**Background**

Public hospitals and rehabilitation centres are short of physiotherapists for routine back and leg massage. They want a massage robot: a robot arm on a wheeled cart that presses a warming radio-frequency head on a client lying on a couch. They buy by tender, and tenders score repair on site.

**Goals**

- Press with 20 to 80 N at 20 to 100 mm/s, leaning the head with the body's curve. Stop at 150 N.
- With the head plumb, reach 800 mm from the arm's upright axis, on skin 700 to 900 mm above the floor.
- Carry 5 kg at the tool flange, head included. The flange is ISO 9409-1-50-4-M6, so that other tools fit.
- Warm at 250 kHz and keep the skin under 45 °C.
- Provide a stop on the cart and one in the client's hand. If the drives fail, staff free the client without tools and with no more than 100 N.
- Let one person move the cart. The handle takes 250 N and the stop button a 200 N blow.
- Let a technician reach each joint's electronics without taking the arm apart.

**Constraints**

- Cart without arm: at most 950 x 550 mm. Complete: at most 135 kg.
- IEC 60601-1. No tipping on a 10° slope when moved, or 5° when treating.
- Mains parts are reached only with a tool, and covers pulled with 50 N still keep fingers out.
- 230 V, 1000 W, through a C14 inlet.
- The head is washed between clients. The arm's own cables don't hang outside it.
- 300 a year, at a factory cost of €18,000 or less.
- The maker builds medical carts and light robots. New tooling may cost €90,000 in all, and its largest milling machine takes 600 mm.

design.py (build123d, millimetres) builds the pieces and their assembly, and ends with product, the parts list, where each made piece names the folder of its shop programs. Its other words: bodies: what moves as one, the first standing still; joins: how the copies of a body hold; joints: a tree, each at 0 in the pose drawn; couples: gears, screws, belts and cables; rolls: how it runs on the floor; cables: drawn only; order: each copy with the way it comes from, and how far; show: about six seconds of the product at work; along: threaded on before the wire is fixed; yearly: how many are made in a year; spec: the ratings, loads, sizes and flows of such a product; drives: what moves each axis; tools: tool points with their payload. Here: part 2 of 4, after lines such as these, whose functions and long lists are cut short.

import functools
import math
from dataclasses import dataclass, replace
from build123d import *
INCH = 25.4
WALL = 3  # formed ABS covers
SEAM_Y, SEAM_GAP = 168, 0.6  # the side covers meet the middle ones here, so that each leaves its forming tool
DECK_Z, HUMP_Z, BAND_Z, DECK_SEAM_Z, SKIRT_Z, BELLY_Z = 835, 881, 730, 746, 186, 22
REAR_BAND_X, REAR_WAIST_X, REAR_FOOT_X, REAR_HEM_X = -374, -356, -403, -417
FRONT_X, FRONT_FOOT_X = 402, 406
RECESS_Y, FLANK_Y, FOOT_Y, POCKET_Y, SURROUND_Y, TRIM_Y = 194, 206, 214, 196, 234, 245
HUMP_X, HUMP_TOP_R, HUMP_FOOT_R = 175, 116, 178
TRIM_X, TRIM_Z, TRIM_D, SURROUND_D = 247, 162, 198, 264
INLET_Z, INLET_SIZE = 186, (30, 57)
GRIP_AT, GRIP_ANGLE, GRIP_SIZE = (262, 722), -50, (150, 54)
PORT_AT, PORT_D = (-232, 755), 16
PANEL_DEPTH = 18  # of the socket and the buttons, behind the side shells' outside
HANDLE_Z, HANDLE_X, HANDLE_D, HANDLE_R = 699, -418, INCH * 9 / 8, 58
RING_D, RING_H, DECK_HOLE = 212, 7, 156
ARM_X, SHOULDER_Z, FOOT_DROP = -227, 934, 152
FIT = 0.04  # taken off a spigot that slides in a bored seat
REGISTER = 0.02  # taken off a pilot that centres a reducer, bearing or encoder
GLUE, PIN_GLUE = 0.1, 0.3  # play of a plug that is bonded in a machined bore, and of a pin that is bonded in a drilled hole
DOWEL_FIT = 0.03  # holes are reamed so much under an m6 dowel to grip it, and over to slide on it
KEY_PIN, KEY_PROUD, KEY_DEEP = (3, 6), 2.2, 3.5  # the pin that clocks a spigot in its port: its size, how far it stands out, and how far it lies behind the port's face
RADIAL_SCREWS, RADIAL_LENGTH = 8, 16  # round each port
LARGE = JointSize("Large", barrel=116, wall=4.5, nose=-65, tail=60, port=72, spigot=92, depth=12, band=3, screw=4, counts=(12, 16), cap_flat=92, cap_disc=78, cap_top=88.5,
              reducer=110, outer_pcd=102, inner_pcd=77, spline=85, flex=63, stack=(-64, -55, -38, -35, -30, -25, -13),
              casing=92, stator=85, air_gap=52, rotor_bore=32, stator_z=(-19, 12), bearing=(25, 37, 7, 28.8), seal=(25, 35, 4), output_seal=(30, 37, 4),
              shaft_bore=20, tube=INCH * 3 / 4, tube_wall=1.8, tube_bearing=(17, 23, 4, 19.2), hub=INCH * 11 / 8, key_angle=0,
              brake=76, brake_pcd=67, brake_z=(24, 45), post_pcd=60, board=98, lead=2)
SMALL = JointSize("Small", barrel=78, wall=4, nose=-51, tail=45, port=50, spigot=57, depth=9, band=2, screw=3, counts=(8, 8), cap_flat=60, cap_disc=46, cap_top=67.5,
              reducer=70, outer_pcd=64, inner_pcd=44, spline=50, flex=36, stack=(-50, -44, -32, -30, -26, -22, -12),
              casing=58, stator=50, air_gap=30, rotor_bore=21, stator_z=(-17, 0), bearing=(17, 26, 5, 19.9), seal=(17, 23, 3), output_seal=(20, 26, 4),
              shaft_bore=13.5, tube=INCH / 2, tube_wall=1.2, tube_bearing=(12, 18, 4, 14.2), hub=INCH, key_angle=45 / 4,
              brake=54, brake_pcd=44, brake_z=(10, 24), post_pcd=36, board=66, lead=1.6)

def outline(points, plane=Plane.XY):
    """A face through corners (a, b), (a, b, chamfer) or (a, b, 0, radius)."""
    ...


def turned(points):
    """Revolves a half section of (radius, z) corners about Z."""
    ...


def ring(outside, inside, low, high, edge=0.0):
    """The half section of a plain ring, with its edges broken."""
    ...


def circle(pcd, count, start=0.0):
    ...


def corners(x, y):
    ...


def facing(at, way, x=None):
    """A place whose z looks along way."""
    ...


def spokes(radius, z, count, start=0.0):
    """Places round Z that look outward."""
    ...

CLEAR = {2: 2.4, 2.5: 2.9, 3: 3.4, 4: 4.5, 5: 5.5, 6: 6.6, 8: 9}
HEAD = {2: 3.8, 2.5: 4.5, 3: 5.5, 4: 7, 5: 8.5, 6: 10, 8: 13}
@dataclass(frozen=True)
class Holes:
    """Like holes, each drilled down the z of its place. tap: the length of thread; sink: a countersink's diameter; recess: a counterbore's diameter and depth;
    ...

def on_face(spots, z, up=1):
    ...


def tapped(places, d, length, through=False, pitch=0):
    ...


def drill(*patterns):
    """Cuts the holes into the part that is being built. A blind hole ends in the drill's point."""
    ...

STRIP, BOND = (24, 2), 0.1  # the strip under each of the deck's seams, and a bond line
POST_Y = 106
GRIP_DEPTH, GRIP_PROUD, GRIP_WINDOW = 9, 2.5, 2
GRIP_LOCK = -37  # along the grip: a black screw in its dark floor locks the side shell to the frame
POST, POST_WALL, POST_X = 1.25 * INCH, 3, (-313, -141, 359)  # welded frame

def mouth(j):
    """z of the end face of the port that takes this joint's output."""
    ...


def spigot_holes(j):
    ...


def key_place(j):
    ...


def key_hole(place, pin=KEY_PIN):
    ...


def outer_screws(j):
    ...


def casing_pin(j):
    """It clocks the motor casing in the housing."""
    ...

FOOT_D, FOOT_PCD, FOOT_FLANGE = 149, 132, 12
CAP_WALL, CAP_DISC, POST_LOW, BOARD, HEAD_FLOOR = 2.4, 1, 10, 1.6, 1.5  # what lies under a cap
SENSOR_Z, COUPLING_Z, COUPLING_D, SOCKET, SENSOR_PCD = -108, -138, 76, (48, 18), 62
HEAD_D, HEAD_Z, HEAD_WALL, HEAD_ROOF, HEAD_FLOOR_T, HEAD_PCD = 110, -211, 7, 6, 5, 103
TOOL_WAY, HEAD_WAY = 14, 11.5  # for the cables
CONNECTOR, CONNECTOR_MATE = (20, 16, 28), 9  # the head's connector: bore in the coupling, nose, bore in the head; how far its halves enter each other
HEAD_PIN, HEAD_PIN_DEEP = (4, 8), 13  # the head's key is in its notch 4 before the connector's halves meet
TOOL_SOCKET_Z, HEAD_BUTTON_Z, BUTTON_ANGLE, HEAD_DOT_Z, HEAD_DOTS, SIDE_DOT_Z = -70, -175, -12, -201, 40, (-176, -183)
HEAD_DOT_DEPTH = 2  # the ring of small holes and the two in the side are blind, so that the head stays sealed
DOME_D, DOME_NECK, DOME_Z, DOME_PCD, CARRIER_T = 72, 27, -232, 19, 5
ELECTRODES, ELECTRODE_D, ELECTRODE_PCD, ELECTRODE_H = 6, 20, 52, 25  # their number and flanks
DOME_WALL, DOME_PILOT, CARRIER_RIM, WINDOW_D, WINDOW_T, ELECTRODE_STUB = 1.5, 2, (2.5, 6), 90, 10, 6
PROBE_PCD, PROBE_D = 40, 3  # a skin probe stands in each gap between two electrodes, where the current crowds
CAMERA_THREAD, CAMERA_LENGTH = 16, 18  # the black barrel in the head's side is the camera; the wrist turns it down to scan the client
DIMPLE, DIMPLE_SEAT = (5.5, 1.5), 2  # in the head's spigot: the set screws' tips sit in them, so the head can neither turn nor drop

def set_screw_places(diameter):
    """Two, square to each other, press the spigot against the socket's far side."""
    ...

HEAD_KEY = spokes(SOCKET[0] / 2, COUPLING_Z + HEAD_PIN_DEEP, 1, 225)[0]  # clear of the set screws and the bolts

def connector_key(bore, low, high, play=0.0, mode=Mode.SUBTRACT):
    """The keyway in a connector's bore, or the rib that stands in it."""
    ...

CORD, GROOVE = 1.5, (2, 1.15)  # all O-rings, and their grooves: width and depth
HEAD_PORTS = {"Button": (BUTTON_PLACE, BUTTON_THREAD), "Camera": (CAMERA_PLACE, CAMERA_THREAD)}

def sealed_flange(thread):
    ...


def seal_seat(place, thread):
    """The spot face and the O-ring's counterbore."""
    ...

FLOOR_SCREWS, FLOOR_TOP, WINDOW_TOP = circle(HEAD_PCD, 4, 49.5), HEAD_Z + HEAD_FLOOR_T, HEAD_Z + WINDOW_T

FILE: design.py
DOT_PLACES = spokes(HEAD_D / 2, HEAD_DOT_Z, HEAD_DOTS) + [spokes(HEAD_D / 2, z, 1, BUTTON_ANGLE + 90)[0] for z in SIDE_DOT_Z]
HEAD_HOLES = (*(tapped([place], thread, HEAD_WALL + 1, through=True, pitch=1) for place, thread in HEAD_PORTS.values()),
              Holes(DOT_PLACES, 2, HEAD_DOT_DEPTH, through=False, point=0.6), key_hole(HEAD_KEY, HEAD_PIN),
              Holes(set_screw_places(SOCKET[0] - FIT), *DIMPLE, through=False, point=0.6), tapped(on_face(FLOOR_SCREWS, FLOOR_TOP, -1), 2.5, 7))


def head_section():
    r, neck, bore = HEAD_D / 2, SOCKET[0] / 2 - FIT / 2, CONNECTOR[2] / 2
    return [(bore, COUPLING_Z + SOCKET[1], 1), (bore, COUPLING_Z - HEAD_ROOF, 1), (r - HEAD_WALL, COUPLING_Z - HEAD_ROOF, 2), (r - HEAD_WALL, FLOOR_TOP, 0.8), (r, FLOOR_TOP), (r, COUPLING_Z, 1), (neck, COUPLING_Z), (neck, COUPLING_Z + SOCKET[1], 0.8)]


def make_head_body():
    with BuildPart() as body:
        turned(head_section())
        drill(*HEAD_HOLES, *(step for port in HEAD_PORTS.values() for step in seal_seat(*port)))
        connector_key(CONNECTOR[2], COUPLING_Z - HEAD_ROOF, COUPLING_Z + SOCKET[1])
    return body.part


FLOOR_HOLES = Holes(on_face(FLOOR_SCREWS, HEAD_Z, -1), CLEAR[2.5], HEAD_FLOOR_T, recess=(5.3, 2.7))  # counterbores by DIN 974
FLOOR_GROOVE = (HEAD_D / 2 - HEAD_WALL - GROOVE[1], FLOOR_TOP + 2)  # its root's radius, and its lower flank


def floor_section():
    r, spigot, seat, top = HEAD_D / 2, HEAD_D / 2 - HEAD_WALL - 0.05, WINDOW_D / 2, WINDOW_TOP + 2
    return [(seat, HEAD_Z, 0.3), (r, HEAD_Z, 0.5), (r, FLOOR_TOP), (spigot, FLOOR_TOP), (spigot, top, 0.5), (seat - 2, top, 0.3), (seat - 2, WINDOW_TOP), (seat, WINDOW_TOP)]


def make_head_floor():
    root, low = FLOOR_GROOVE
    with BuildPart() as floor:
        turned(floor_section())
        revolve(outline(ring(HEAD_D, 2 * root, low, low + GROOVE[0]), Plane.XZ), Axis.Z, mode=Mode.SUBTRACT)
        drill(FLOOR_HOLES)
    return floor.part


DOME_SCREWS, LIGHT_POSTS = circle(DOME_PCD, 3), circle(56, 3, 90)
WINDOW_HOLES = (Holes(on_face(DOME_SCREWS, WINDOW_TOP), CLEAR[3], WINDOW_T - DOME_PILOT), tapped(on_face(LIGHT_POSTS, WINDOW_TOP), 3, 6.5))


def window_section():
    r, seat = WINDOW_D / 2 - GLUE, DOME_NECK / 2 + GLUE / 2
    return [(HEAD_WAY / 2, HEAD_Z + DOME_PILOT), (seat, HEAD_Z + DOME_PILOT), (seat, HEAD_Z, 0.3), (r, HEAD_Z), (r, WINDOW_TOP, 0.5), (HEAD_WAY / 2, WINDOW_TOP, 0.3)]


def make_head_window():
    with BuildPart() as window:
        turned(window_section())
        drill(*WINDOW_HOLES)
    return window.part


CARRIER_PIN, CARRIER_PIN_Z = (2, 4), DOME_Z + CARRIER_RIM[1] / 2  # three pins back the bond between carrier and dome
DOME_HOLES = (tapped(on_face(DOME_SCREWS, HEAD_Z + DOME_PILOT), 3, 9 + DOME_PILOT, through=True), Holes(spokes(DOME_D / 2, CARRIER_PIN_Z, 3, 30), CARRIER_PIN[0] - DOWEL_FIT, DOME_WALL + 0.5, ream=True))


def dome_section():
    r, neck, top = DOME_D / 2, DOME_NECK / 2, HEAD_Z + DOME_PILOT
    return [(HEAD_WAY / 2, top, 0.5), (HEAD_WAY / 2, HEAD_Z - 9, 0.5), (neck + 1, HEAD_Z - 9), (r - DOME_WALL, DOME_Z + CARRIER_RIM[1] + 0.5), (r - DOME_WALL, DOME_Z, 0.3), (r, DOME_Z, 0.3),
            (r, DOME_Z + 9.5, 0, 4), (neck, HEAD_Z - 4, 0, 3), (neck, top, 0.3)]


def make_contact_dome():
    with BuildPart() as dome:
        turned(dome_section())
        drill(*DOME_HOLES)
    return dome.part


CARRIER_Z, CARRIER_SPIGOT = DOME_Z - CARRIER_T, DOME_D - 2 * DOME_WALL - GLUE
ELECTRODE_SPOTS, PROBE_SPOTS = circle(ELECTRODE_PCD, ELECTRODES), circle(PROBE_PCD, ELECTRODES, 180 / ELECTRODES)
CARRIER_HOLES = (Holes(on_face(ELECTRODE_SPOTS, CARRIER_Z, -1), ELECTRODE_STUB, CARRIER_T), Holes(on_face(PROBE_SPOTS, CARRIER_Z, -1), PROBE_D + GLUE, CARRIER_T),
                 Holes(spokes(CARRIER_SPIGOT / 2, CARRIER_PIN_Z, 3, 30), CARRIER_PIN[0] + GLUE, CARRIER_RIM[0] + 0.5))


def carrier_section():
    r, spigot, (wall, high) = DOME_D / 2 + 0.5, CARRIER_SPIGOT / 2, CARRIER_RIM
    return [(0, CARRIER_Z), (r, CARRIER_Z, 0.5), (r, DOME_Z), (spigot, DOME_Z), (spigot, DOME_Z + high, 0.4), (spigot - wall, DOME_Z + high), (spigot - wall, DOME_Z), (0, DOME_Z)]


def make_electrode_carrier():
    with BuildPart() as carrier:
        turned(carrier_section())
        drill(*CARRIER_HOLES)
    return carrier.part


ELECTRODE_HOLE = tapped(on_face([(0, 0)], CARRIER_T), 3, 8)


def electrode_section():
    """Its stub is bonded through the carrier, so that the lug is clamped metal to metal."""
    r, stub = ELECTRODE_D / 2, (ELECTRODE_STUB - GLUE) / 2
    return [(0, CARRIER_T), (0, -ELECTRODE_H), (r - 1, -ELECTRODE_H, 0, 3), (r - 1, 4.5 - ELECTRODE_H, 0, 1), (r - 4, 4.5 - ELECTRODE_H), (r - 4, 8.5 - ELECTRODE_H), (r, 12 - ELECTRODE_H, 0, 5), (r, 0, 0.5),
            (stub, 0), (stub, CARRIER_T, 0.3)]


def make_electrode():
    with BuildPart() as electrode:
        turned(electrode_section())
        drill(ELECTRODE_HOLE)
    return electrode.part


# ================================================================ inside a joint
END_TURNS, FLAT = 4, 0.5
SHIM = 1  # behind the rear bearing, picked to leave 0.02 of end play: the shaft's collars and the two bearings take the wave generator's thrust either way
PILOT = 1.5  # length of the pilots of brake and read head
PILOT_RIM = 1  # the bearing plate's pilot is only a rim, at the flexspline's stiff flange; inside it the plate stands 1.7 or more off the diaphragm
TRACK_RELIEF = 0.08  # taken off the lip seal's track (h11), so that the front bearing passes over it freely
HUB_HEX, HUB_PLAY, HUB_CORNER = 8, 0.1, 3.5  # the brake hub: length of its hexagon; play at the flat of its D-bore, and the radius beside that flat


@dataclass(frozen=True)
class Levels:
    """What follows from a joint's sizes, along its z."""

    cam: float  # the shaft's nose, in the wave generator
    hub: float
    seal: float
    front_bearing: float
    rear_bearing: float
    rotor: tuple
    tail: tuple  # the shaft's end, in the brake hub
    disc: tuple
    tube_bearing: float
    motor_ring: float
    output_ring: float
    tube: tuple


def levels(j):
    spline, race, _, plate = j.stack[:4]
    low, high = j.brake_z
    tube_bearing = high + 3.5 - j.tube_bearing[2]
    return Levels(cam=spline + 1.5, hub=race + 6, seal=plate + 1, front_bearing=plate + 2 + j.seal[2], rear_bearing=low - 2 - SHIM - j.bearing[2],
                  rotor=(j.stator_z[0] + END_TURNS, j.stator_z[1] - END_TURNS), tail=(low + 0.5, tube_bearing - 1.5), disc=(low + 2.5, low + 5.5),
                  tube_bearing=tube_bearing, motor_ring=high + 0.5, output_ring=high + 4.5, tube=(mouth(j) - j.depth, high + 8))


def inner_screws(j):
    """They stand between the radial screws."""
    return circle(j.inner_pcd, j.counts[1], 180 / RADIAL_SCREWS - 180 / j.counts[1])


def clearance_ring(j, spots, top, depth):
    return Holes(on_face(spots, top), CLEAR[j.screw], depth)


def flat_bore(j, diameter, play, corner=0):
    """A bore with the flat that a motor shaft drives by."""
    with BuildSketch() as bore:
        Circle(diameter / 2)
        with Locations((flat_height(j) + play + diameter / 2, 0)):
            Rectangle(diameter, diameter, mode=Mode.SUBTRACT)
        if corner:
            fillet(bore.vertices().group_by(Axis.X)[-1], corner)
    return bore.sketch


def make_circular_spline(j):
    with BuildPart() as spline:
        turned(ring(j.spline, j.flex + 0.4, *j.stack[:2], 0.3))
        drill(clearance_ring(j, inner_screws(j), j.stack[1], j.stack[1] - j.stack[0]))
    return spline.part


def make_inner_race(j):
    with BuildPart() as race:
        turned(ring(j.spline, j.flex + 2, j.stack[1], j.stack[2] - 1, 0.3))
        drill(Holes(on_face(inner_screws(j), j.stack[1], -1), j.screw, j.stack[2] - j.stack[1]))
    return race.part


def make_outer_race(j):
    with BuildPart() as race:
        turned(ring(j.reducer, j.spline + 0.2, j.stack[1] + 1, j.stack[2], 0.3))
        drill(clearance_ring(j, outer_screws(j), j.stack[2], j.stack[2] - j.stack[1]))
    return race.part


def reducer_pilot(j):
    """The bore in the flexspline's flange, by which the bearing plate centres the motor shaft in the gear."""
    return j.spline + 1


def make_flexspline(j):
    r, rim, groove, low, back, top = j.flex / 2, reducer_pilot(j) / 2, o_ring_bore(j) / 2, j.stack[0] + 1, j.stack[2], j.stack[3]
    with BuildPart() as hat:
        turned([(r - 0.6, low), (r, low), (r, back), (j.reducer / 2, back), (j.reducer / 2, top), (groove + GROOVE[0], top), (groove + GROOVE[0], top - GROOVE[1]), (groove, top - GROOVE[1]), (groove, top),
                (rim, top), (rim, back + 0.3), (r - 0.6, back + 0.3)])
        drill(clearance_ring(j, outer_screws(j), top, top - back))
    return hat.part


def make_wave_generator(j):
    """The output seal runs on its ground nose."""
    z, r, hub, bore = levels(j), j.flex / 2 - 0.7, j.bearing[0] / 2 + 3, j.bearing[0] / 2 - 0.5
    nose, tip = j.output_seal[0] / 2, j.stack[0] - j.output_seal[2] + 0.7
    with BuildPart() as cam:
        turned([(0, z.cam), (bore, z.cam), (bore, tip), (nose, tip, 0.5), (nose, z.cam), (r, z.cam, 0.5), (r, j.stack[1], 0.5), (hub, j.stack[1]), (hub, z.hub), (0, z.hub)])
        extrude(Pos(0, 0, z.cam) * flat_bore(j, 2 * bore, 0.02), amount=z.hub - z.cam, mode=Mode.SUBTRACT)
    return cam.part


def make_stator(j):
    (low, high), r, bore = j.stator_z, j.stator / 2 - GLUE / 4, j.air_gap / 2 + 0.4
    with BuildPart() as stator:
        turned([(bore, low + END_TURNS), (bore + 1.5, low + END_TURNS), (bore + 1.5, low, 1.5), (r, low, 0.5), (r, high, 0.3), (bore + 1.5, high, 1.5), (bore + 1.5, high - END_TURNS), (bore, high - END_TURNS)])
    return stator.part


def make_rotor(j):
    with BuildPart() as rotor:
        turned(ring(j.air_gap, j.rotor_bore, *levels(j).rotor, 0.3))
    return rotor.part


def make_bearing_ring(size, outer):
    bore, outside, width, inner = size
    back, face = (outside / 2, inner / 2 + 0.05) if outer else (bore / 2, inner / 2)
    with BuildPart() as race:
        turned([(back, width, 0.3), (back, 0, 0.3), (face, 0), (face, width / 2 - 1.2), (face + 1.2, width / 2), (face, width / 2 + 1.2), (face, width)])
    return race.part


def make_shim(j):
    with BuildPart() as shim:
        turned(ring(j.bearing[1] - 0.2, j.bearing[1] - 3, 0, SHIM))
    return shim.part


def make_cable_bush(hole, collar, length=4):
    """It lines the mouth of a cable way; its collar lies on z = 0."""
    r = hole / 2 - 0.05
    with BuildPart() as bush:
        turned([(r - 0.4, -length), (r, -length), (r, 0), (collar / 2, 0), (collar / 2, 0.8), (r - 0.4, 0.8, 0, 0.7)])
    return bush.part


def make_lip_seal(bore, outside, width, relief=0):
    """Its lip and open side lie at z = 0, toward the grease. The lip closes on a track that is so much under size."""
    r = (bore - relief) / 2
    with BuildPart() as seal:
        turned([(r, 0), (r + 0.8, 0), (r + 1.2, width - 1), (outside / 2 - 1, width - 1), (outside / 2 - 1, 0), (outside / 2, 0), (outside / 2, width, 0.3), (r + 0.5, width), (r, 0.8)])
    return seal.part


def o_ring_bore(j):
    return j.spline + 3


def make_o_ring(bore):
    with BuildPart() as seal:
        Torus((bore + CORD) / 2, CORD / 2)
    return seal.part


def bearing_seat(j):
    return j.bearing[1] / 2 + 0.01  # H7: the standing outer rings slide in, and only the inner rings are pressed


def plate_section(j):
    z, (front, back), spigot, hub = levels(j), j.stack[3:5], (reducer_pilot(j) - REGISTER) / 2, j.bearing[1] / 2 + 3
    top, pilot, seal, rim = z.front_bearing + j.bearing[2], (j.stator - REGISTER) / 2, j.seal[1] / 2, (front - j.stack[2]) / 2
    return [(seal, front, 0.5), (spigot - PILOT_RIM - rim, front), (spigot - PILOT_RIM, front - rim), (spigot, front - rim, 0.2), (spigot, front), (j.reducer / 2, front, 0.3), (j.reducer / 2, back, 0.3), (pilot, back), (pilot, back + 2.5, 0.5), (hub, back + 2.5), (hub, top, 0.3),
            (bearing_seat(j), top, 0.3), (bearing_seat(j), z.front_bearing), (seal, z.front_bearing)]


def plate_holes(j):
    return clearance_ring(j, outer_screws(j), j.stack[4], j.stack[4] - j.stack[3])


def bearing_plate(j):
    with BuildPart() as plate:
        turned(plate_section(j))
        drill(plate_holes(j))
    return plate.part


def make_large_bearing_plate():
    return bearing_plate(LARGE)


def make_small_bearing_plate():
    return bearing_plate(SMALL)


def brake_screw(j):
    return 3 if j is LARGE else 2.5


def motor_lead_at(j):
    return 0, j.stator / 2 - 2.4 if j is LARGE else j.stator / 2 - 1.9


def brake_pilot(j):
    return j.brake - 3


def casing_section(j):
    z, (front, back), r, bore, end = levels(j), j.stack[4:6], j.casing / 2 - FIT / 2, j.stator / 2, j.brake_z[0]
    seat, recess, way = bearing_seat(j), brake_pilot(j) / 2, j.bearing[1] / 2 - 1.5
    return [(bore, front, 0.5), (j.reducer / 2, front, 0.3), (j.reducer / 2, back, 0.5), (r, back), (r, end + PILOT, 0.8), (recess, end + PILOT, 0.3), (recess, end), (way, end, 0.3), (way, end - 2), (seat, end - 2),
            (seat, z.rear_bearing, 0.3), (bore - 1, z.rear_bearing), (bore - 1, j.stator_z[1]), (bore, j.stator_z[1])]


def casing_holes(j):
    wall, flange = j.brake_z[0] - levels(j).rear_bearing, j.stack[5] - j.stack[4]
    lead = j.brake_z[0] + PILOT * (2 * motor_lead_at(j)[1] > brake_pilot(j))
    return (clearance_ring(j, outer_screws(j), j.stack[5], flange), Holes(on_face(casing_pin(j), j.stack[5]), KEY_PIN[0] - DOWEL_FIT, flange, ream=True),
            tapped(on_face(circle(j.brake_pcd, 3), j.brake_z[0]), brake_screw(j), wall, through=True), Holes(on_face([motor_lead_at(j)], lead), 4.5 if j is LARGE else 3.4, lead - j.stator_z[1]))


def motor_casing(j):
    with BuildPart() as casing:
        turned(casing_section(j))
        drill(*casing_holes(j))
    return casing.part


def make_large_motor_casing():
    return motor_casing(LARGE)


def make_small_motor_casing():
    return motor_casing(SMALL)


def shaft_seats(j):
    """Radius, start and end of what is ground: the nose, the seal's track, the two journals (k5) and the tail."""
    z, journal, track, nose = levels(j), j.bearing[0] / 2 + 0.005, (j.bearing[0] - TRACK_RELIEF) / 2, j.bearing[0] / 2 - 0.51
    lead = z.front_bearing - 0.5
    return (nose, z.cam, z.hub), (track, z.hub, lead), (journal, lead, z.front_bearing + j.bearing[2]), (journal, z.rear_bearing, z.tail[0]), (nose, *z.tail)


def shaft_section(j):
    z, step, seat = levels(j), j.bearing[3] / 2 - 0.3, j.rotor_bore / 2 - GLUE / 4
    _, (track, _, lead), (journal, _, front), _, (nose, tail, end) = shaft_seats(j)
    return [(j.shaft_bore / 2, z.cam), (nose, z.cam, 0.3), (nose, z.hub), (track, z.hub, 0.3), (track, lead), (journal, lead), (journal, front), (step, front), (step, front + 1),
            (seat + 1.5, front + 1, 0.3), (seat + 1.5, z.rotor[0]), (seat, z.rotor[0]),
            (seat, z.rear_bearing - 1, 0.3), (step, z.rear_bearing - 1), (step, z.rear_bearing), (journal, z.rear_bearing), (journal, tail, 0.3), (nose, tail), (nose, end, 0.3), (j.shaft_bore / 2, end, 0.3)]


def shaft_flats(j):
    """From where to where the flats for the wave generator and the brake hub run."""
    z = levels(j)
    return (z.cam, z.hub), z.tail


def flat_height(j):
    return (j.bearing[0] - 1) / 2 - FLAT


def motor_shaft(j):
    with BuildPart() as shaft:
        turned(shaft_section(j))
        for low, high in shaft_flats(j):
            with Locations((flat_height(j) + 2, 0, (low + high) / 2)):
                Box(4, j.bearing[0], high - low, mode=Mode.SUBTRACT)
    return shaft.part


def make_large_motor_shaft():
    return motor_shaft(LARGE)


def make_small_motor_shaft():
    return motor_shaft(SMALL)


def output_section(j):
    face, r, spline, tube = mouth(j) - j.depth, j.spigot / 2 - FIT / 2, j.stack[0], (j.tube_bearing[0] + GLUE) / 2
    seal, floor = j.output_seal[1] / 2, spline - j.output_seal[2]
    return [(tube, face, 0.3), (r, face, 0.5), (r, spline + 1.5, 0.3), (j.spline / 2 + 0.02, spline + 1.5, 0.3), (j.spline / 2 + 0.02, spline), (seal, spline, 0.5), (seal, floor), (tube, floor)]


def output_recess(j):
    return j.screw + 0.4


def output_holes(j):
    face = mouth(j) - j.depth
    return Holes(on_face(inner_screws(j), face, -1), CLEAR[j.screw], j.stack[0] - face, recess=(HEAD[j.screw] + 0.7, output_recess(j))), spigot_holes(j), key_hole(key_place(j))


def output_flange(j):
    with BuildPart() as flange:
        turned(output_section(j))
        drill(*output_holes(j))
    return flange.part


def make_large_output_flange():
    return output_flange(LARGE)


def make_small_output_flange():
    return output_flange(SMALL)


def tube_bore(j):
    return j.tube - 2 * j.tube_wall


def tube_section(j):
    """Both ends are turned to a shoulder: one for the output flange, the other for the bearing and the output encoder's ring."""
    z, bore, seat, r = levels(j), tube_bore(j) / 2, j.tube_bearing[0] / 2 + 0.005, j.tube / 2
    (low, high), foot = z.tube, j.stack[0] - j.output_seal[2]
    return [(bore, low), (seat, low, 0.3), (seat, foot), (r, foot), (r, z.tube_bearing), (seat, z.tube_bearing), (seat, high, 0.3), (bore, high)]


def centre_tube(j):
    with BuildPart() as tube:
        turned(tube_section(j))
    return tube.part


def make_large_centre_tube():
    return centre_tube(LARGE)


def make_small_centre_tube():
    return centre_tube(SMALL)


def encoder_size(j):
    return j.bearing[0] + 7


def hub_section(j):
    """The brake hub, with its hexagon and its D-bore as round blanks. The motor encoder's ring sits on its neck, and the centre tube's bearing slides in it."""
    z, bore, seat, ring_seat, corner = levels(j), flat_height(j) - 0.5, j.tube_bearing[1] / 2 + 0.01, encoder_size(j) / 2 - 2, brake_bore(j) / 2
    (low, end), top = z.tail, z.motor_ring + 3
    return [(bore, low), (corner, low), (corner, low + HUB_HEX), (ring_seat + 1, low + HUB_HEX), (ring_seat + 1, z.motor_ring), (ring_seat, z.motor_ring), (ring_seat, top, 0.3), (seat, top, 0.3), (seat, end), (bore, end)]


def hub_bore(j):
    """The shaft's flat drives the hub, and retaining compound takes up the play; nothing presses on the shaft's thin wall. Gives the D-bore's outline and depth."""
    low, end = levels(j).tail
    return flat_bore(j, j.bearing[0] - 0.98, HUB_PLAY, HUB_CORNER), end + 0.5 - low


def brake_hub(j):
    bore, depth = hub_bore(j)
    with BuildPart() as hub:
        turned(hub_section(j))
        with BuildSketch():
            RegularPolygon(j.hub / 2, 6, major_radius=False)
        extrude(amount=j.tail, mode=Mode.INTERSECT)
        extrude(Pos(0, 0, levels(j).tail[0]) * bore, amount=depth, mode=Mode.SUBTRACT)
    return hub.part


def make_large_brake_hub():
    return brake_hub(LARGE)


def make_small_brake_hub():
    return brake_hub(SMALL)


def brake_bore(j):
    """Brake and disc lift off over the hub and both encoder rings."""
    return round(j.hub / math.cos(math.radians(30)) + 1.2, 1)


def disc_size(j):
    return j.brake_pcd - brake_screw(j) - 3


def brake_seat(j):
    """z on which the brake's screws bear."""
    return j.brake_z[0] + (14 if j is LARGE else 10)


def make_brake(j):
    (low, high), (under, over), bore, room = j.brake_z, levels(j).disc, brake_bore(j) / 2, disc_size(j) / 2 + 0.5
    pilot, step = (brake_pilot(j) - REGISTER) / 2, low + PILOT + 0.5
    with BuildPart() as brake:
        turned([(bore, low), (pilot, low, 0.3), (pilot, step), (j.brake / 2, step, 0.5), (j.brake / 2, high, 0.5), (bore, high), (bore, over + 0.15), (room, over + 0.15), (room, under - 0.15), (bore, under - 0.15)])
        drill(Holes(on_face(circle(j.brake_pcd, 3), high), CLEAR[brake_screw(j)], high - low, recess=(HEAD[brake_screw(j)] + 1, high - brake_seat(j))),
              Holes(on_face(circle(j.post_pcd, 3, 60), high), 3, 6.5), Holes(on_face([motor_lead_at(j)], high), 7, high - low))
    return brake.part


def make_brake_disc(j):
    low, high = levels(j).disc
    with BuildPart() as disc:
        with BuildSketch(Plane.XY.offset(low)):
            Circle(disc_size(j) / 2)
            RegularPolygon(j.hub / 2 + 0.05, 6, major_radius=False, mode=Mode.SUBTRACT)
        extrude(amount=high - low)
    return disc.part


def make_motor_encoder_ring(j):
    z = levels(j).motor_ring
    with BuildPart() as magnet:
        turned(ring(encoder_size(j), encoder_size(j) - 4 + REGISTER, z, z + 3))
    return magnet.part


def make_output_encoder_ring(j):
    """Its steel hub slides on up to the bearing's inner ring, and is held by retaining compound."""
    z, bore, nose, r = levels(j).output_ring, j.tube_bearing[0] / 2 + 0.005 + REGISTER / 2, j.tube_bearing[3] / 2, encoder_size(j) / 2
    with BuildPart() as magnet:
        turned([(bore, z - 1), (nose, z - 1), (nose, z), (r, z), (r, z + 3), (bore, z + 3)])
    return magnet.part


READ_HEAD_H = 8


def make_read_head(j):
    z, bore, pilot, r = j.brake_z[1], encoder_size(j) / 2 + 0.5, (brake_bore(j) - REGISTER) / 2, j.post_pcd / 2 + 3.25
    with BuildPart() as head:
        turned([(bore, z - PILOT), (pilot, z - PILOT, 0.3), (pilot, z), (r, z), (r, z + READ_HEAD_H), (bore, z + READ_HEAD_H)])
        drill(Holes(on_face(circle(j.post_pcd, 3, 60), z + READ_HEAD_H), 3.2, READ_HEAD_H, recess=(9, READ_HEAD_H - HEAD_FLOOR)))
    return head.part


STUD = 6


def make_standoff(length):
    """M3 hexagon standoff, male and female; it stands on z = 0."""
    with BuildPart() as post:
        with BuildSketch():
            RegularPolygon(2.5, 6, major_radius=False)
        extrude(amount=length)
        with Locations((0, 0, -STUD / 2)):
            Cylinder(1.5, STUD)
        with Locations((0, 0, length)):
            Hole(1.5, 7)
    return post.part


BOARD_WAY = 8


def board_bore(j):
    return j.tube_bearing[0] + 1


def thin_leads_y(j):
    """Where the leads of brake and encoders rise past the board."""
    return -j.post_pcd / 2 - 7.85


def board_outline(j):
    """Notches let the cables pass toward the port, and the leads up from motor, brake and encoders."""
    with BuildSketch() as flat:
        Circle(j.board / 2)
        Circle(board_bore(j) / 2, mode=Mode.SUBTRACT)
        with Locations((j.board / 2, 0)):
            RectangleRounded(2 * BOARD_WAY, 3 * BOARD_WAY, 1.5, mode=Mode.SUBTRACT)
        with Locations((0, motor_lead_at(j)[1] + 7.5), (0, thin_leads_y(j) - 8)):
            RectangleRounded(6, 20, 1.5, mode=Mode.SUBTRACT)
        with Locations(circle(j.post_pcd, 3, 60)):
            Circle(1.6, mode=Mode.SUBTRACT)
    return flat.sketch


def drive_board(j):
    with BuildPart() as board:
        extrude(board_outline(j), amount=BOARD)
    return board.part


def make_large_drive_board():
    return drive_board(LARGE)


def make_small_drive_board():
    return drive_board(SMALL)


LIGHT_BOARD_D, LIGHT_BOARD_BORE, LIGHT_BOARD_Z = 84, 30, WINDOW_TOP + POST_LOW  # the RF cores pass through its bore, 10 from the nearest copper


def light_board_outline():
    with BuildSketch() as flat:
        Circle(LIGHT_BOARD_D / 2)
        Circle(LIGHT_BOARD_BORE / 2, mode=Mode.SUBTRACT)
        with Locations(LIGHT_POSTS):
            Circle(1.6, mode=Mode.SUBTRACT)
    return flat.sketch


def make_light_board():
    with BuildPart() as board:
        extrude(light_board_outline(), amount=BOARD)
    return board.part


def make_camera():
    """It screws into a wall at z = 0; a domed glass closes its barrel."""
    r, flange = CAMERA_THREAD / 2, sealed_flange(CAMERA_THREAD) / 2
    with BuildPart() as camera:
        turned([(0, -CAMERA_LENGTH), (r, -CAMERA_LENGTH), (r, 0), (flange, 0), (flange, 1.5), (r + 1, 1.5), (r + 1, 4.5, 0.8), (r - 2, 4.5), (r - 2, 3.5), (0, 4.3)])
    return camera.part

def make_skin_probe():
    """z = 0 lies under the carrier. Its sprung tip stands 1 proud of the electrodes."""
    r, tip = PROBE_D / 2, -ELECTRODE_H - 1
    with BuildPart() as probe:
        turned([(0, CARRIER_T + 1), (0, tip), (r, tip, 0, 1), (r, -3), (r + 0.75, -3), (r + 0.75, 0), (r, 0), (r, CARRIER_T + 1)])
    return probe.part


def make_panel_part(thread, length, flange, proud, hollow=0):
    """A button or socket that screws into a wall at z = 0."""
    mouth_ = [(hollow / 2, proud), (hollow / 2, proud - 6), (0, proud - 6)] if hollow else [(0, proud)]
    with BuildPart() as part:
        turned([(0, -length), (thread / 2, -length), (thread / 2, 0), (flange / 2, 0), (flange / 2, proud, 0.5), *mouth_])
    return part.part


def make_release_button():
    """It stays in until it is pressed again, and lies sunk in a guard collar."""
    r, guard = PORT_D / 2, 14
    with BuildPart() as button:
        turned([(0, -PANEL_DEPTH), (r, -PANEL_DEPTH), (r, 0), (guard, 0), (guard, 9, 0.5), (guard - 2, 9), (guard - 3, 2), (r, 2), (r, 6, 1), (0, 6)])
    return button.part


def make_power_switch():
    with BuildPart() as switch:
        add(make_panel_part(PORT_D, PANEL_DEPTH, 22, 4))
        with BuildSketch(Plane.XY.offset(4)):
            SlotOverall(18, 5)
        extrude(amount=9)
    return switch.part


def make_ring_nut(thread, across):
    with BuildPart() as nut:
        with BuildSketch():
            RegularPolygon(across / 2, 6, major_radius=False)
            Circle(thread / 2, mode=Mode.SUBTRACT)
        extrude(amount=-4)
    return nut.part


# ================================================================ standard parts
def hex_socket(d, top, depth):
    with BuildSketch(Plane.XY.offset(top)) as socket:
        RegularPolygon({2: 1.5, 2.5: 2, 3: 2.5, 4: 3, 5: 4, 6: 5, 8: 6}[d] / 2, 6, major_radius=False)
    extrude(socket.sketch, amount=-depth, mode=Mode.SUBTRACT)


def make_cap_screw(d, length):
    with BuildPart() as screw:
        turned([(0, -length), (d / 2, -length, 0.1 * d), (d / 2, 0), (HEAD[d] / 2, 0), (HEAD[d] / 2, d, 0.09 * d), (0, d)])
        hex_socket(d, d, 0.55 * d)
    return screw.part


def make_countersunk_screw(d, length):
    with BuildPart() as screw:
        turned([(0, -length), (d / 2, -length, 0.1 * d), (d / 2, -0.62 * d), (1.12 * d, 0), (0, 0)])
        hex_socket(d - 0.5 if d == 3 else d - 1, 0, 0.44 * d)
    return screw.part


def make_set_screw(d, length):
    with BuildPart() as screw:
        turned([(0, -length), (d / 2, -length, 0.6), (d / 2, 0), (0, 0)])
        hex_socket(0.6 * d, 0, 3.9)
    return screw.part


def make_button_screw(d, length):
    with BuildPart() as screw:
        turned([(0, -length), (d / 2, -length, 0.6), (d / 2, 0), (0.95 * d, 0), (0.95 * d, 0.08 * d), (0.38 * d, 0.55 * d), (0, 0.55 * d)])
        hex_socket(d - 1, 0.55 * d, 0.4 * d)
    return screw.part


def make_tapping_screw(d, length):
    with BuildPart() as screw:
        turned([(0, -length), (d / 2, -length, 0.8), (d / 2, 0), (2.8, 0), (2.8, 2.2, 0, 1.2), (0, 2.2)])
    return screw.part


CLINCH_HOLE, RIVET_NUT = 5.4, (7, 8, 12)


def make_clinch_nut():
    with BuildPart() as nut:
        turned([(2, -0.9), (CLINCH_HOLE / 2, -0.9), (CLINCH_HOLE / 2, 0), (3.95, 0), (3.95, 2), (2, 2)])
    return nut.part


def make_rivet_nut():
    shank, head, length = RIVET_NUT
    with BuildPart() as nut:
        turned([(2.6, 0), (head / 2, 0), (shank / 2, (shank - head) / 2), (shank / 2, -length), (2.5, -length), (2.5, -5), (2.6, -5)])
    return nut.part


def make_dowel(d, length):
    with BuildPart() as pin:
        turned(ring(d, 0, 0, length, 0.1 * d))
    return pin.part


def make_washer(bore, outside, thickness):
    with BuildPart() as washer:
        turned(ring(outside, bore, 0, thickness))
    return washer.part


# ================================================================ frame and running gear
PLATE, BASE_Z, PEDESTAL_T, SHEET = 9.53, 128, 15.88, 1.9
BASE_TOP, PEDESTAL_TOP = BASE_Z + PLATE, SHOULDER_Z - FOOT_DROP
POST_TOP = PEDESTAL_TOP - PEDESTAL_T
BASE_EDGE = [(-397, 208, 0, 84), (-284, 208, 0, 6), (-264, 189, 0, 6), (122, 189, 0, 6), (162, 228, 0, 6), (340, 228, 0, 20), (400, 140, 0, 40)]
WHEEL_X, WHEEL_Y, WHEEL_D, WHEEL_W, AXLE_D, HUB = 244, 146, 200, 34, 0.75 * INCH, 44
CASTER_AT, CASTER_TRAIL, CASTER_D, CASTER_H, CASTER_W = (-304, 163), 25, 80, 100, 62
FAN, FAN_AT, FAN_HOLES = (120, 25), [(-60, -66), (-60, 66)], 105
# The narrow track rights the cart with 165 N m. It tips on a slope of 18 degrees with the arm drawn in, of 8 with the head at full reach to one side, and of 6 with 5 kg at the flange.
# At full side reach 75 N m are left: 90 N sideways at the deck, or 96 N down on the head. Pressing on the client (150 N at most) rights the cart; to a pull or a side force the arm gives way from 50 N.
# The controller holds the head to 250 mm/s and the arm to 1 rad/s2 (23 N m more), and the cart is marked against pushing or leaning from the side (IEC 60601-1, 9.4.2).
BALLAST, BALLAST_X = (6 * INCH, 240, 1.25 * INCH), 96
BALLAST_SCREWS = corners(55, 96)
BLOCK, SKIRT_BLOCK = 24, 32  # blocks bonded into the covers
SKIRT_INSET = WALL + BOND + SKIRT_BLOCK / 2
SKIRT_BLOCKS = {"Rear skirt": [(REAR_FOOT_X + SKIRT_INSET, y) for y in (-86, 86)], "Front skirt": [(FRONT_FOOT_X - SKIRT_INSET, y) for y in (-55, 55)],
                **{name: [(-299, side * (FOOT_Y - SKIRT_INSET)), (TRIM_X, side * (SURROUND_Y - SKIRT_INSET))] for name, side in (("Right skirt", -1), ("Left skirt", 1))}}
# Each side shell hangs by twelve headed studs in keyholes of the frame, and can't be pulled off them. A screw in its grip, in a post on the top rail, keeps it from being lifted, so that mains parts are reached only with a key.
SQUARE_BAR, LOCK_POST = INCH * 7 / 8, (INCH / 2, FLANK_Y - GRIP_DEPTH - GRIP_WINDOW - POST_Y - POST / 2)
LOCK_AT = (GRIP_AT[0] + GRIP_LOCK * math.cos(math.radians(GRIP_ANGLE)), GRIP_AT[1] + GRIP_LOCK * math.sin(math.radians(GRIP_ANGLE)))
TRAY_Z, TRAY_X, TRAY_SIZE, TRAY_LIP = (330, 530), 109, (456, 300), 18
TRAY_SCREWS = corners(210, POST_Y)
UNIT_EAR, UNIT_EAR_T = 12, 2
INLET_X, INLET_BODY, INLET_FOOT = -390, (28, 48), 26
INLET_FOOT_SCREWS = [(INLET_X + 17, y) for y in (-16, 16)]
EARTH_AT = (-345, 45)

# Bought units: size, the level they stand on (0: base plate, 1 and 2: trays), place, screws
UNITS = {"Arm supply": ((295, 127, 41), 0, (175, 0), 4), "Isolating transformer": ((124, 124, 72), 0, (ARM_X, 0), 4), "Mains filter": ((42, 40, 30), 0, (-338, -52), 2), "Braking clamp": ((94, 40, 35), 0, (250, -94), 2),
         "Backup supply": ((110, 96, 150), 0, (ARM_X, 128), 2),
         "RF generator": ((200, 190, 110), 1, (190, 0), 4), "Logic supply": ((130, 97, 30), 1, (-10, 70), 2), "Safety relay": ((96, 24, 100), 1, (-10, 0), 2),
         "Contactor": ((70, 45, 80), 1, (-10, -36), 2), "Second contactor": ((70, 45, 80), 1, (-10, -83), 2),
         "Arm controller": ((160, 245, 45), 2, (10, 0), 4), "Computer": ((150, 200, 60), 2, (205, 0), 4)}


def ear_holes(name):
    (length, width, _), _, _, screws = UNITS[name]
    x = length / 2 + UNIT_EAR / 2
    return corners(x, min(width / 2 - 10, 70)) if screws == 4 else [(-x, 0), (x, 0)]


def unit_screws(name):
    return [(UNITS[name][2][0] + x, UNITS[name][2][1] + y) for x, y in ear_holes(name)]


FAN_SCREWS = [(x + u, y + v) for x, y in FAN_AT for u, v in corners(FAN_HOLES / 2, FAN_HOLES / 2)]
BASE_THREADS = {4: [*FAN_SCREWS, *INLET_FOOT_SCREWS, *(spot for name in UNITS if UNITS[name][1] == 0 for spot in unit_screws(name))],
                5: [EARTH_AT, *(spot for spots in SKIRT_BLOCKS.values() for spot in spots)]}
INTAKE_R = FAN[0] / 2 - 3
EDGE_BREAK = 0.4  # at the air intakes and the threads' mouths under the base plate, where a hand reaches them
BASE_HOLES = [replace(tapped(on_face(spots, 0, -1), d, PLATE, through=True), sink=d + 2 * EDGE_BREAK) for d, spots in BASE_THREADS.items()]


def base_outline():
    with BuildSketch() as flat:
        add(outline([(x, -y, *more) for x, y, *more in BASE_EDGE] + BASE_EDGE[::-1]))
        with Locations([(WHEEL_X, side * WHEEL_Y) for side in (-1, 1)]):
            RectangleRounded(WHEEL_D + 2, WHEEL_W + 8, 5, mode=Mode.SUBTRACT)
        with Locations(FAN_AT):
            Circle(INTAKE_R, mode=Mode.SUBTRACT)
        with Locations([(BALLAST_X + x, y) for x, y in BALLAST_SCREWS]):
            Circle(5, mode=Mode.SUBTRACT)
    return flat.sketch


def make_base_plate():
    with BuildPart() as plate:
        extrude(base_outline(), amount=PLATE)
        underside = plate.edges().group_by(Axis.Z)[0].filter_by(GeomType.CIRCLE)
        chamfer([edge for edge in underside if math.isclose(edge.radius, INTAKE_R)], EDGE_BREAK)
        drill(*BASE_HOLES)
    return plate.part


PEDESTAL_SIZE, DECK_BLOCKS = (216, 256), [(0, -112), (0, 112)]
# The arm comes with its plug on a tail, which drops through the foot and the pedestal. It is plugged in under the pedestal, by hand, with either side shell off.
ARM_SOCKET_SCREWS, ARM_SOCKET_FLANGE, ARM_SOCKET_BODY, ARM_PLUG_THREAD, ARM_PLUG_ENDS, TAIL_HOLE = circle(72, 3), (84, 3), 40, 30, (-22, 38), 60
SOCKET_PLATE = (100, 2 * POST_Y + 16, 4.76)
SOCKET_PLATE_HOLES = tapped(on_face(ARM_SOCKET_SCREWS, SOCKET_PLATE[2]), 4, SOCKET_PLATE[2], through=True)
PEDESTAL_HOLES = (tapped(on_face(circle(FOOT_PCD, 4, 45), PEDESTAL_T), 8, PEDESTAL_T, through=True), Holes(on_face(circle(FOOT_PCD, 2), PEDESTAL_T), 6 - DOWEL_FIT, PEDESTAL_T, ream=True),
                  Holes(on_face(DECK_BLOCKS, PEDESTAL_T), CLEAR[5], PEDESTAL_T))


def pedestal_outline():
    with BuildSketch() as flat:
        RectangleRounded(*PEDESTAL_SIZE, 8)
        Circle(TAIL_HOLE / 2, mode=Mode.SUBTRACT)
    return flat.sketch


def make_pedestal_plate():
    with BuildPart() as plate:
        extrude(pedestal_outline(), amount=PEDESTAL_T)
        drill(*PEDESTAL_HOLES)
    return plate.part


def socket_plate_outline():
    with BuildSketch() as flat:
        RectangleRounded(*SOCKET_PLATE[:2], 5)
        Circle(ARM_SOCKET_BODY / 2 + 1, mode=Mode.SUBTRACT)
    return flat.sketch


def make_socket_plate():
    with BuildPart() as plate:
        extrude(socket_plate_outline(), amount=SOCKET_PLATE[2])
        drill(SOCKET_PLATE_HOLES)
    return plate.part


def make_arm_socket():
    """z = 0 lies on its plate."""
    (flange, thick), r = ARM_SOCKET_FLANGE, ARM_PLUG_THREAD / 2
    with BuildPart() as socket:
        turned([(0, ARM_PLUG_ENDS[0]), (ARM_SOCKET_BODY / 2, ARM_PLUG_ENDS[0], 1), (ARM_SOCKET_BODY / 2, 0), (flange / 2, 0), (flange / 2, thick), (r, thick), (r, thick + 12, 1), (0, thick + 12)])
        drill(Holes(on_face(ARM_SOCKET_SCREWS, thick), CLEAR[4], thick))
    return socket.part


def make_arm_plug():
    low, r = ARM_SOCKET_FLANGE[1], ARM_PLUG_THREAD / 2
    with BuildPart() as plug:
        turned([(0, low + 13), (r, low + 13), (r, low), (r + 4, low, 0.5), (r + 4, low + 16, 1), (r, low + 16), (r, ARM_PLUG_ENDS[1], 2), (0, ARM_PLUG_ENDS[1])])
    return plug.part


BALLAST_HOLES = tapped(on_face(BALLAST_SCREWS, 0), 8, 17)


def make_ballast():
    with BuildPart() as block:
        Box(*BALLAST, align=(Align.CENTER, Align.CENTER, Align.MAX))
        drill(BALLAST_HOLES)
    return block.part


HOOK_NECK, HOOK_HEAD, HOOK_COLLAR, HOOK_PLAY = 6, (12, 2.5), (16, 2), 0.5  # the side shells' studs; head and collar: diameter and thickness
KEYHOLE_ENTRY, KEYHOLE_SLOT, HOOK_DROP, HOOK_LOW = 14, 8, 9, 6  # a stud drops so far from the entry, and lies so far under a rail's middle


def keyhole(x, up):
    """The middles of a keyhole's entry and of its slot's round end, in a tube's side view. up: "x" in a post, "z" in a rail."""
    return [(x + rise, 0) if up == "x" else (x, rise - HOOK_LOW) for rise in (HOOK_DROP, (KEYHOLE_SLOT - HOOK_NECK) / 2)]


def keyhole_entries(keyholes):
    """Through both side walls, so that one piece serves left and right."""
    return Holes([facing((x, POST / 2, z), (0, 1, 0)) for (x, z), _ in keyholes], KEYHOLE_ENTRY, POST)


def frame_tube(length, holes=(), mitres=(0, 0), keyholes=()):
    """Square tube from x = 0 to length on its centre line; a mitre lengthens its +z side."""
    lead = [POST / 2 * math.tan(math.radians(m)) for m in mitres]
    with BuildPart() as tube:
        with BuildSketch(Plane.YZ.offset(-POST)):
            RectangleRounded(POST, POST, POST_WALL + 1)
            RectangleRounded(POST - 2 * POST_WALL, POST - 2 * POST_WALL, 1, mode=Mode.SUBTRACT)
        extrude(amount=length + 2 * POST)
        extrude(outline([(2 * lead[0], -POST), (length - 2 * lead[1], -POST), (length + 2 * lead[1], POST), (-2 * lead[0], POST)], Plane.XZ), amount=POST, both=True, mode=Mode.INTERSECT)
        drill(*holes)
        if keyholes:
            drill(keyhole_entries(keyholes))
            with BuildSketch(Plane.XZ):
                for entry, end in keyholes:
                    SlotArc(Edge.make_line(entry, end), KEYHOLE_SLOT)
            extrude(amount=POST, both=True, mode=Mode.SUBTRACT)
    return tube.part


def across(xs, d):
    """Holes through both walls of a frame tube, from its +z face."""
    return Holes([Pos(x, 0, POST / 2) for x in xs], d, POST)


KEY_HOLE, KNEE_X, MITRE = 14, 290, 22.5
TOP_RAIL_Z = POST_TOP - POST / 2
KNEE_Z = TOP_RAIL_Z - (POST_X[2] - KNEE_X)
RAIL_FROM = POST_X[1] + POST / 2
REAR_STUDS, POST_STUDS, FRONT_STUDS, RAIL_STUD, TOP_STUD, FOOT_STUD = (292, 480, 675), (300, 620), (345, 600), 60, -90, SKIRT_Z + 7
FRONT_BLOCKS, REAR_BLOCKS, RAIL_BLOCK_X, HUMP_BLOCK_X = (380, 640), (55, (320, 650)), -10, (155, 225)


def post_keyholes(heights):
    return [keyhole(z - BASE_TOP, "x") for z in heights]


TUBES = {"Rear post": (POST_TOP - BASE_TOP, [across([HANDLE_Z - BASE_TOP], CLEAR[8]), replace(across([HANDLE_Z - BASE_TOP], KEY_HOLE), depth=POST / 2)], (0, 0), post_keyholes((FOOT_STUD, *REAR_STUDS))),
         "Middle post": (POST_TOP - BASE_TOP, [across([HANDLE_Z - BASE_TOP], KEY_HOLE)], (0, 0), post_keyholes((FOOT_STUD, *POST_STUDS))),
         "Front post": (KNEE_Z - BASE_TOP, [across([z - BASE_TOP for z in FRONT_BLOCKS], CLEAR[5])], (0, MITRE), post_keyholes(FRONT_STUDS)),
         "Top rail": (KNEE_X - RAIL_FROM, [across([x - RAIL_FROM for x in (RAIL_BLOCK_X, *HUMP_BLOCK_X)], CLEAR[5])], (0, MITRE), [keyhole(TOP_STUD - RAIL_FROM, "z")]),
         "Knee": ((POST_X[2] - KNEE_X) * math.sqrt(2), [], (MITRE, MITRE), []),
         "Tray rail": (POST_X[2] - POST_X[1] - POST, [Holes([Pos(TRAY_X + x - RAIL_FROM, 0, POST / 2) for x, _ in TRAY_SCREWS[:2]], RIVET_NUT[0], POST_WALL + 1, sink=RIVET_NUT[1])], (0, 0), [keyhole(RAIL_STUD - RAIL_FROM, "z")]),
         "Cross rail": (2 * POST_Y - POST, [across([POST_Y - POST / 2 + side * REAR_BLOCKS[0] for side in (-1, 1)], CLEAR[5])], (0, 0), []),
         "Side brace": (POST_X[1] - POST_X[0] - POST, [], (0, 0), [])}


def make_rear_post():
    return frame_tube(*TUBES["Rear post"])


def make_middle_post():
    return frame_tube(*TUBES["Middle post"])


def make_front_post():
    return frame_tube(*TUBES["Front post"])


def make_top_rail():
    return frame_tube(*TUBES["Top rail"])


def make_knee():
    return frame_tube(*TUBES["Knee"])


def make_tray_rail():
    return frame_tube(*TUBES["Tray rail"])


def make_cross_rail():
    return frame_tube(*TUBES["Cross rail"])


def make_side_brace():
    return frame_tube(*TUBES["Side brace"])


def lug_outline():
    drop = BASE_Z - WHEEL_D / 2
    with BuildSketch() as flat:
        add(outline([(-36, drop), (-20, -21, 0, 12), (20, -21, 0, 12), (36, drop)]))
        Circle(AXLE_D / 2 + 0.2, mode=Mode.SUBTRACT)
    return flat.sketch


def make_axle_lug():
    with BuildPart() as lug:
        extrude(lug_outline(), amount=PLATE)
    return lug.part


AXLE = 2 * WHEEL_Y + HUB - 1
AXLE_HOLES = tapped([*on_face([(0, 0)], AXLE / 2), *on_face([(0, 0)], -AXLE / 2, -1)], 8, 18)


def make_axle():
    with BuildPart() as axle:
        Cylinder(AXLE_D / 2, AXLE)
        drill(AXLE_HOLES)
    return axle.part


LUG_Y = WHEEL_Y - HUB / 2 - PLATE
AXLE_TUBE = (INCH, 3, 2 * LUG_Y)  # between the lugs: the axle's screws clamp through it


def round_tube(diameter, wall, length):
    with BuildPart() as tube:
        turned(ring(diameter, diameter - 2 * wall, 0, length))
    return tube.part


def make_axle_tube():
    return round_tube(*AXLE_TUBE)


LOCK_HOLE = tapped(on_face([(0, 0)], LOCK_POST[1]), 5, 13)


def make_lock_post():
    with BuildPart() as post:
        turned(ring(LOCK_POST[0], 0, 0, LOCK_POST[1]))
        drill(LOCK_HOLE)
    return post.part


BOSS_D = 1.25 * INCH
BOSS_HOLE = tapped(on_face([(0, 0)], 0, -1), 12, BASE_Z - CASTER_H, through=True)


def make_caster_boss():
    with BuildPart() as boss:
        turned(ring(BOSS_D, 0, 0, BASE_Z - CASTER_H))
        drill(BOSS_HOLE)
    return boss.part


def make_wheel():
    r, w = WHEEL_D / 2, WHEEL_W / 2
    half = [(14.05, w + 2), (26, w + 2, 1), (28, 4), (r - 24, 4), (r - 20, w), (r, w, 0, 8)]
    with BuildPart() as wheel:
        turned([*half, *((p[0], -p[1], *p[2:]) for p in half[::-1])])
    return wheel.part


def make_wheel_hub():
    with BuildPart() as hub:
        turned(ring(28, AXLE_D + 0.1, -HUB / 2, HUB / 2, 0.5))
    return hub.part


def make_caster_stem():
    with BuildPart() as stem:
        turned([(0, CASTER_H - 34), (5, CASTER_H - 34), (5, CASTER_H - 6), (6, CASTER_H - 6), (6, CASTER_H + 20, 1), (0, CASTER_H + 20)])
        with BuildSketch(Plane.XY.offset(CASTER_H)):
            RegularPolygon(9.5, 6, major_radius=False)
        extrude(amount=-6)
    return stem.part


CASTER_WEB = 22


def make_caster_fork():
    """The swivel axis is z; the wheels trail toward -x."""
    with BuildPart() as fork:
        with BuildSketch(Plane.XZ), Locations((-CASTER_TRAIL, CASTER_D / 2)):
            Circle(CASTER_D / 2 - 2)
            Circle(4.05, mode=Mode.SUBTRACT)
        extrude(amount=CASTER_WEB / 2, both=True)
        turned([(0, CASTER_D / 2), (CASTER_WEB / 2 - 0.5, CASTER_D / 2), (CASTER_WEB / 2 - 0.5, CASTER_D - 2), (16, CASTER_D + 2), (16, CASTER_H - 6, 1), (0, CASTER_H - 6)])
        with Locations((0, 0, CASTER_H)):
            Hole(5.05, 34)
    return fork.part


def make_caster_wheels():
    r, w, web = CASTER_D / 2, CASTER_W / 2, CASTER_WEB / 2 + 0.5
    half = [(4, web), (r, web, 0, 2), (r, w, 0, 4), (r - 9, w), (r - 10, w + 1), (0, w + 2)]
    with BuildPart() as wheels:
        turned([*half, *((p[0], -p[1], *p[2:]) for p in half[::-1])])
    return wheels.part


def make_caster_pedal():
    with BuildPart() as pedal:
        with BuildSketch(Plane.XZ):
            add(outline([(-36, 86), (-50, 85, 0, 8), (-60, 66, 0, 8), (-74, 63.5, 0, 1.5), (-74, 59.5, 0, 1.5), (-58, 59), (-34, 70)]))
            with Locations((-CASTER_TRAIL, CASTER_D / 2)):
                Circle(CASTER_D / 2 - 2, mode=Mode.SUBTRACT)
        extrude(amount=CASTER_WEB / 2 - 1, both=True)
    return pedal.part


TRAY_HOLES = Holes(on_face([(x - TRAY_X, y) for name in UNITS if UNITS[name][1] for x, y in unit_screws(name)], SHEET), CLINCH_HOLE, SHEET)


def make_tray():
    """Its long edges are folded up."""
    w, t = TRAY_SIZE[1] / 2, SHEET
    with BuildPart() as tray:
        extrude(outline([(-w, TRAY_LIP), (-w, 0, 0, 2 * t), (w, 0, 0, 2 * t), (w, TRAY_LIP), (w - t, TRAY_LIP), (w - t, t, 0, t), (t - w, t, 0, t), (t - w, TRAY_LIP)], Plane.YZ), amount=TRAY_SIZE[0] / 2, both=True)
        drill(Holes(on_face(TRAY_SCREWS, t), CLEAR[5], t), TRAY_HOLES)
    return tray.part


INLET_SCREWS = [(y, INLET_Z - BASE_TOP) for y in (-18.5, 18.5)]
INLET_BRACKET = (54, INLET_Z - BASE_TOP + 31)


def make_inlet_bracket():
    t, (width, height) = SHEET, INLET_BRACKET
    with BuildPart() as bracket:
        extrude(outline([(0, height), (0, 0, 0, 2 * t), (INLET_FOOT, 0), (INLET_FOOT, t), (t, t, 0, t), (t, height)], Plane.XZ), amount=width / 2, both=True)
        with BuildSketch(Plane.YZ):
            with Locations((0, INLET_Z - BASE_TOP)):
                RectangleRounded(INLET_BODY[0] + 0.6, INLET_BODY[1] + 0.6, 1)
            with Locations(INLET_SCREWS):
                Circle(CLEAR[3] / 2)
        extrude(amount=t, mode=Mode.SUBTRACT)
        drill(Holes(on_face([(x - INLET_X, y) for x, y in INLET_FOOT_SCREWS], t), CLEAR[4], t))
    return bracket.part


LUG_T, LOCK_WASHER_T = 0.8, 0.6
EARTH_LUG, ELECTRODE_LUG = (5.3, 9.5, 15, 4.4), (3.2, 7.5, 10, 2.6)


def make_ring_lug(hole, outside, length, barrel):
    """Its barrel takes the wire from -y."""
    with BuildPart() as lug:
        with BuildSketch():
            Circle(outside / 2)
            Rectangle(barrel - 0.4, length, align=(Align.CENTER, Align.MAX))
            Circle(hole / 2, mode=Mode.SUBTRACT)
        extrude(amount=LUG_T)
        with BuildSketch(Plane.XZ.offset(length)), Locations((0, barrel / 2 + 0.2)):
            Circle(barrel / 2)
        extrude(amount=0.5 - length / 2)
    return lug.part


def make_mains_inlet():
    """IEC 60320 C14 below, rocker above; z = 0 lies on its bracket, y is up."""
    with BuildPart() as inlet:
        with BuildSketch():
            RectangleRounded(*INLET_SIZE, 3.5)
        extrude(amount=14)
        with BuildSketch():
            SlotCenterToCenter(2 * INLET_SCREWS[1][0], 9)
        extrude(amount=8)
        with BuildSketch():
            RectangleRounded(*INLET_BODY, 2)
        extrude(amount=-22)
        extrude(outline([(-12.3, -24), (12.3, -24), (12.3, -7.5, 5), (-12.3, -7.5, 5)], Plane.XY.offset(14)), amount=-16, dir=(0, 0, 1), mode=Mode.SUBTRACT)
        with Locations([(-7, -18, 4), (7, -18, 4), (0, -14, 4)]):
            Box(2, 4, 14)
        with Locations((0, 19, 14)):
            Box(19, 12, 4)
        drill(Holes(on_face([(y, 0) for y, _ in INLET_SCREWS], 0, -1), 3, 8))
    return inlet.part


def make_unit(name):
    """A cased unit with two screw flanges, and a terminal strip along the middle of its top."""
    length, width, height = UNITS[name][0]
    with BuildPart() as unit:
        with BuildSketch():
            RectangleRounded(length + 2 * UNIT_EAR, width, 3)
            with Locations(ear_holes(name)):
                Circle(CLEAR[4] / 2, mode=Mode.SUBTRACT)
        extrude(amount=UNIT_EAR_T)
        with BuildSketch():
            Circle(length / 2 - 1) if name == "Isolating transformer" else RectangleRounded(length, width - 1, 2.5)
        extrude(amount=height - 6)
        with Locations((0, 0, height - 3)):
            Box(0.7 * length, 12, 6)
        if width > 150:
            with Locations([(0, side * y, height - 4.5) for side in (-1, 1) for y in range(20, width // 2 - 10, 12)]):
                Box(length - 16, 3, 3)
    return unit.part


def make_fan():
    size, thick = FAN
    with BuildPart() as fan:
        with BuildSketch():
            RectangleRounded(size, size, 7)
            Circle(size / 2 - 3, mode=Mode.SUBTRACT)
            with Locations(corners(FAN_HOLES / 2, FAN_HOLES / 2)):
                Circle(CLEAR[4] / 2, mode=Mode.SUBTRACT)
            Circle(21)
        extrude(amount=thick)
        with BuildSketch(), PolarLocations(39, 4, 45):
            Rectangle(40, 4)
        extrude(amount=3)
        add([Rot(0, 0, k * 360 / 7) * Pos(37, 0, 14) * Rot(35, 0, 0) * Solid.make_box(36, 26, 1.5, Plane((-18, -13, -0.75))) for k in range(7)])
    return fan.part


STOP_TRAVEL = 4


def make_stop_body():
    with BuildPart() as body:
        turned([(0, -46), (10.5, -46), (10.5, -16), (11, -16), (11, 0), (15, 0), (15, 6, 1), (7.05, 6), (7.05, -8), (0, -8)])
    return body.part


def make_stop_mushroom():
    with BuildPart() as mushroom:
        turned([(0, -3), (7, -3), (7, 6 + STOP_TRAVEL), (15, 6 + STOP_TRAVEL), (16, 27, 0, 4), (0, 28)])
    return mushroom.part


BLOCK_D = INCH * 7 / 8
BLOCK_HOLE = tapped(on_face([(0, 0)], 0, -1), 5, 16)
STUD_BLOCK_FROM, UNDER_DECK = POST_Y + POST / 2 + HOOK_COLLAR[1], DECK_Z - WALL - BOND
BLOCKS = {"Panel block": BLOCK, "Deck block": UNDER_DECK - PEDESTAL_TOP, "Rail block": UNDER_DECK - POST_TOP, "Hump block": HUMP_Z - WALL - BOND - POST_TOP, "Stud block": RECESS_Y - WALL - BOND - STUD_BLOCK_FROM}


def round_block(name):
    with BuildPart() as block:
        turned(ring(BLOCK_D, 0, 0, BLOCKS[name]))
        drill(BLOCK_HOLE)
    return block.part


def make_panel_block():
    return round_block("Panel block")


def make_deck_block():
    return round_block("Deck block")


def make_hump_block():
    return round_block("Hump block")


def make_stud_block():
    return round_block("Stud block")


def make_rail_block():
    return round_block("Rail block")


BACKER = 12  # ABS plate, from which the deck's backer and the shaped blocks are routed
BACKER_REAR, BACKER_FRONT, BACKER_Y, BACKER_R = -334, 64, SEAM_Y - STRIP[0] / 2 - 1, (76, 3)
DECK_POSTS = {"Deck block": [(ARM_X + x, y) for x, y in DECK_BLOCKS], "Rail block": [(RAIL_BLOCK_X, side * POST_Y) for side in (-1, 1)]}


def backer_outline():
    """It lies under all that is flat of the deck, from seam to seam and round the foot of the hump. Four posts are let into it."""
    with BuildSketch() as flat:
        add(outline([(BACKER_REAR, -BACKER_Y, 0, BACKER_R[0]), (BACKER_FRONT, -BACKER_Y), (BACKER_FRONT, BACKER_Y), (BACKER_REAR, BACKER_Y, 0, BACKER_R[0])]))
        with Locations((HUMP_X, 0)):
            Circle(HUMP_FOOT_R + 3, mode=Mode.SUBTRACT)
        fillet(flat.vertices().group_by(Axis.X)[-1], BACKER_R[1])
        with Locations((ARM_X, 0)):
            Circle(DECK_HOLE / 2, mode=Mode.SUBTRACT)
        with Locations([spot for spots in DECK_POSTS.values() for spot in spots]):
            Circle((BLOCK_D + PIN_GLUE) / 2, mode=Mode.SUBTRACT)
    return flat.sketch


def make_deck_backer():
    with BuildPart() as backer:
        extrude(backer_outline(), amount=BACKER)
    return backer.part


# Blocks that are cut to a side shell's shape: the post, the studs' heights, and from where to where the block follows the shell
SHAPED_BLOCKS = {"Rear corner block": (POST_X[0], REAR_STUDS, (-312, -262)), "Front corner block": (POST_X[2], FRONT_STUDS, (340, 378)),
                 "Heel block": (POST_X[0], (FOOT_STUD,), (-382, -312)), "Foot block": (POST_X[1], (FOOT_STUD,), (-152, -80))}
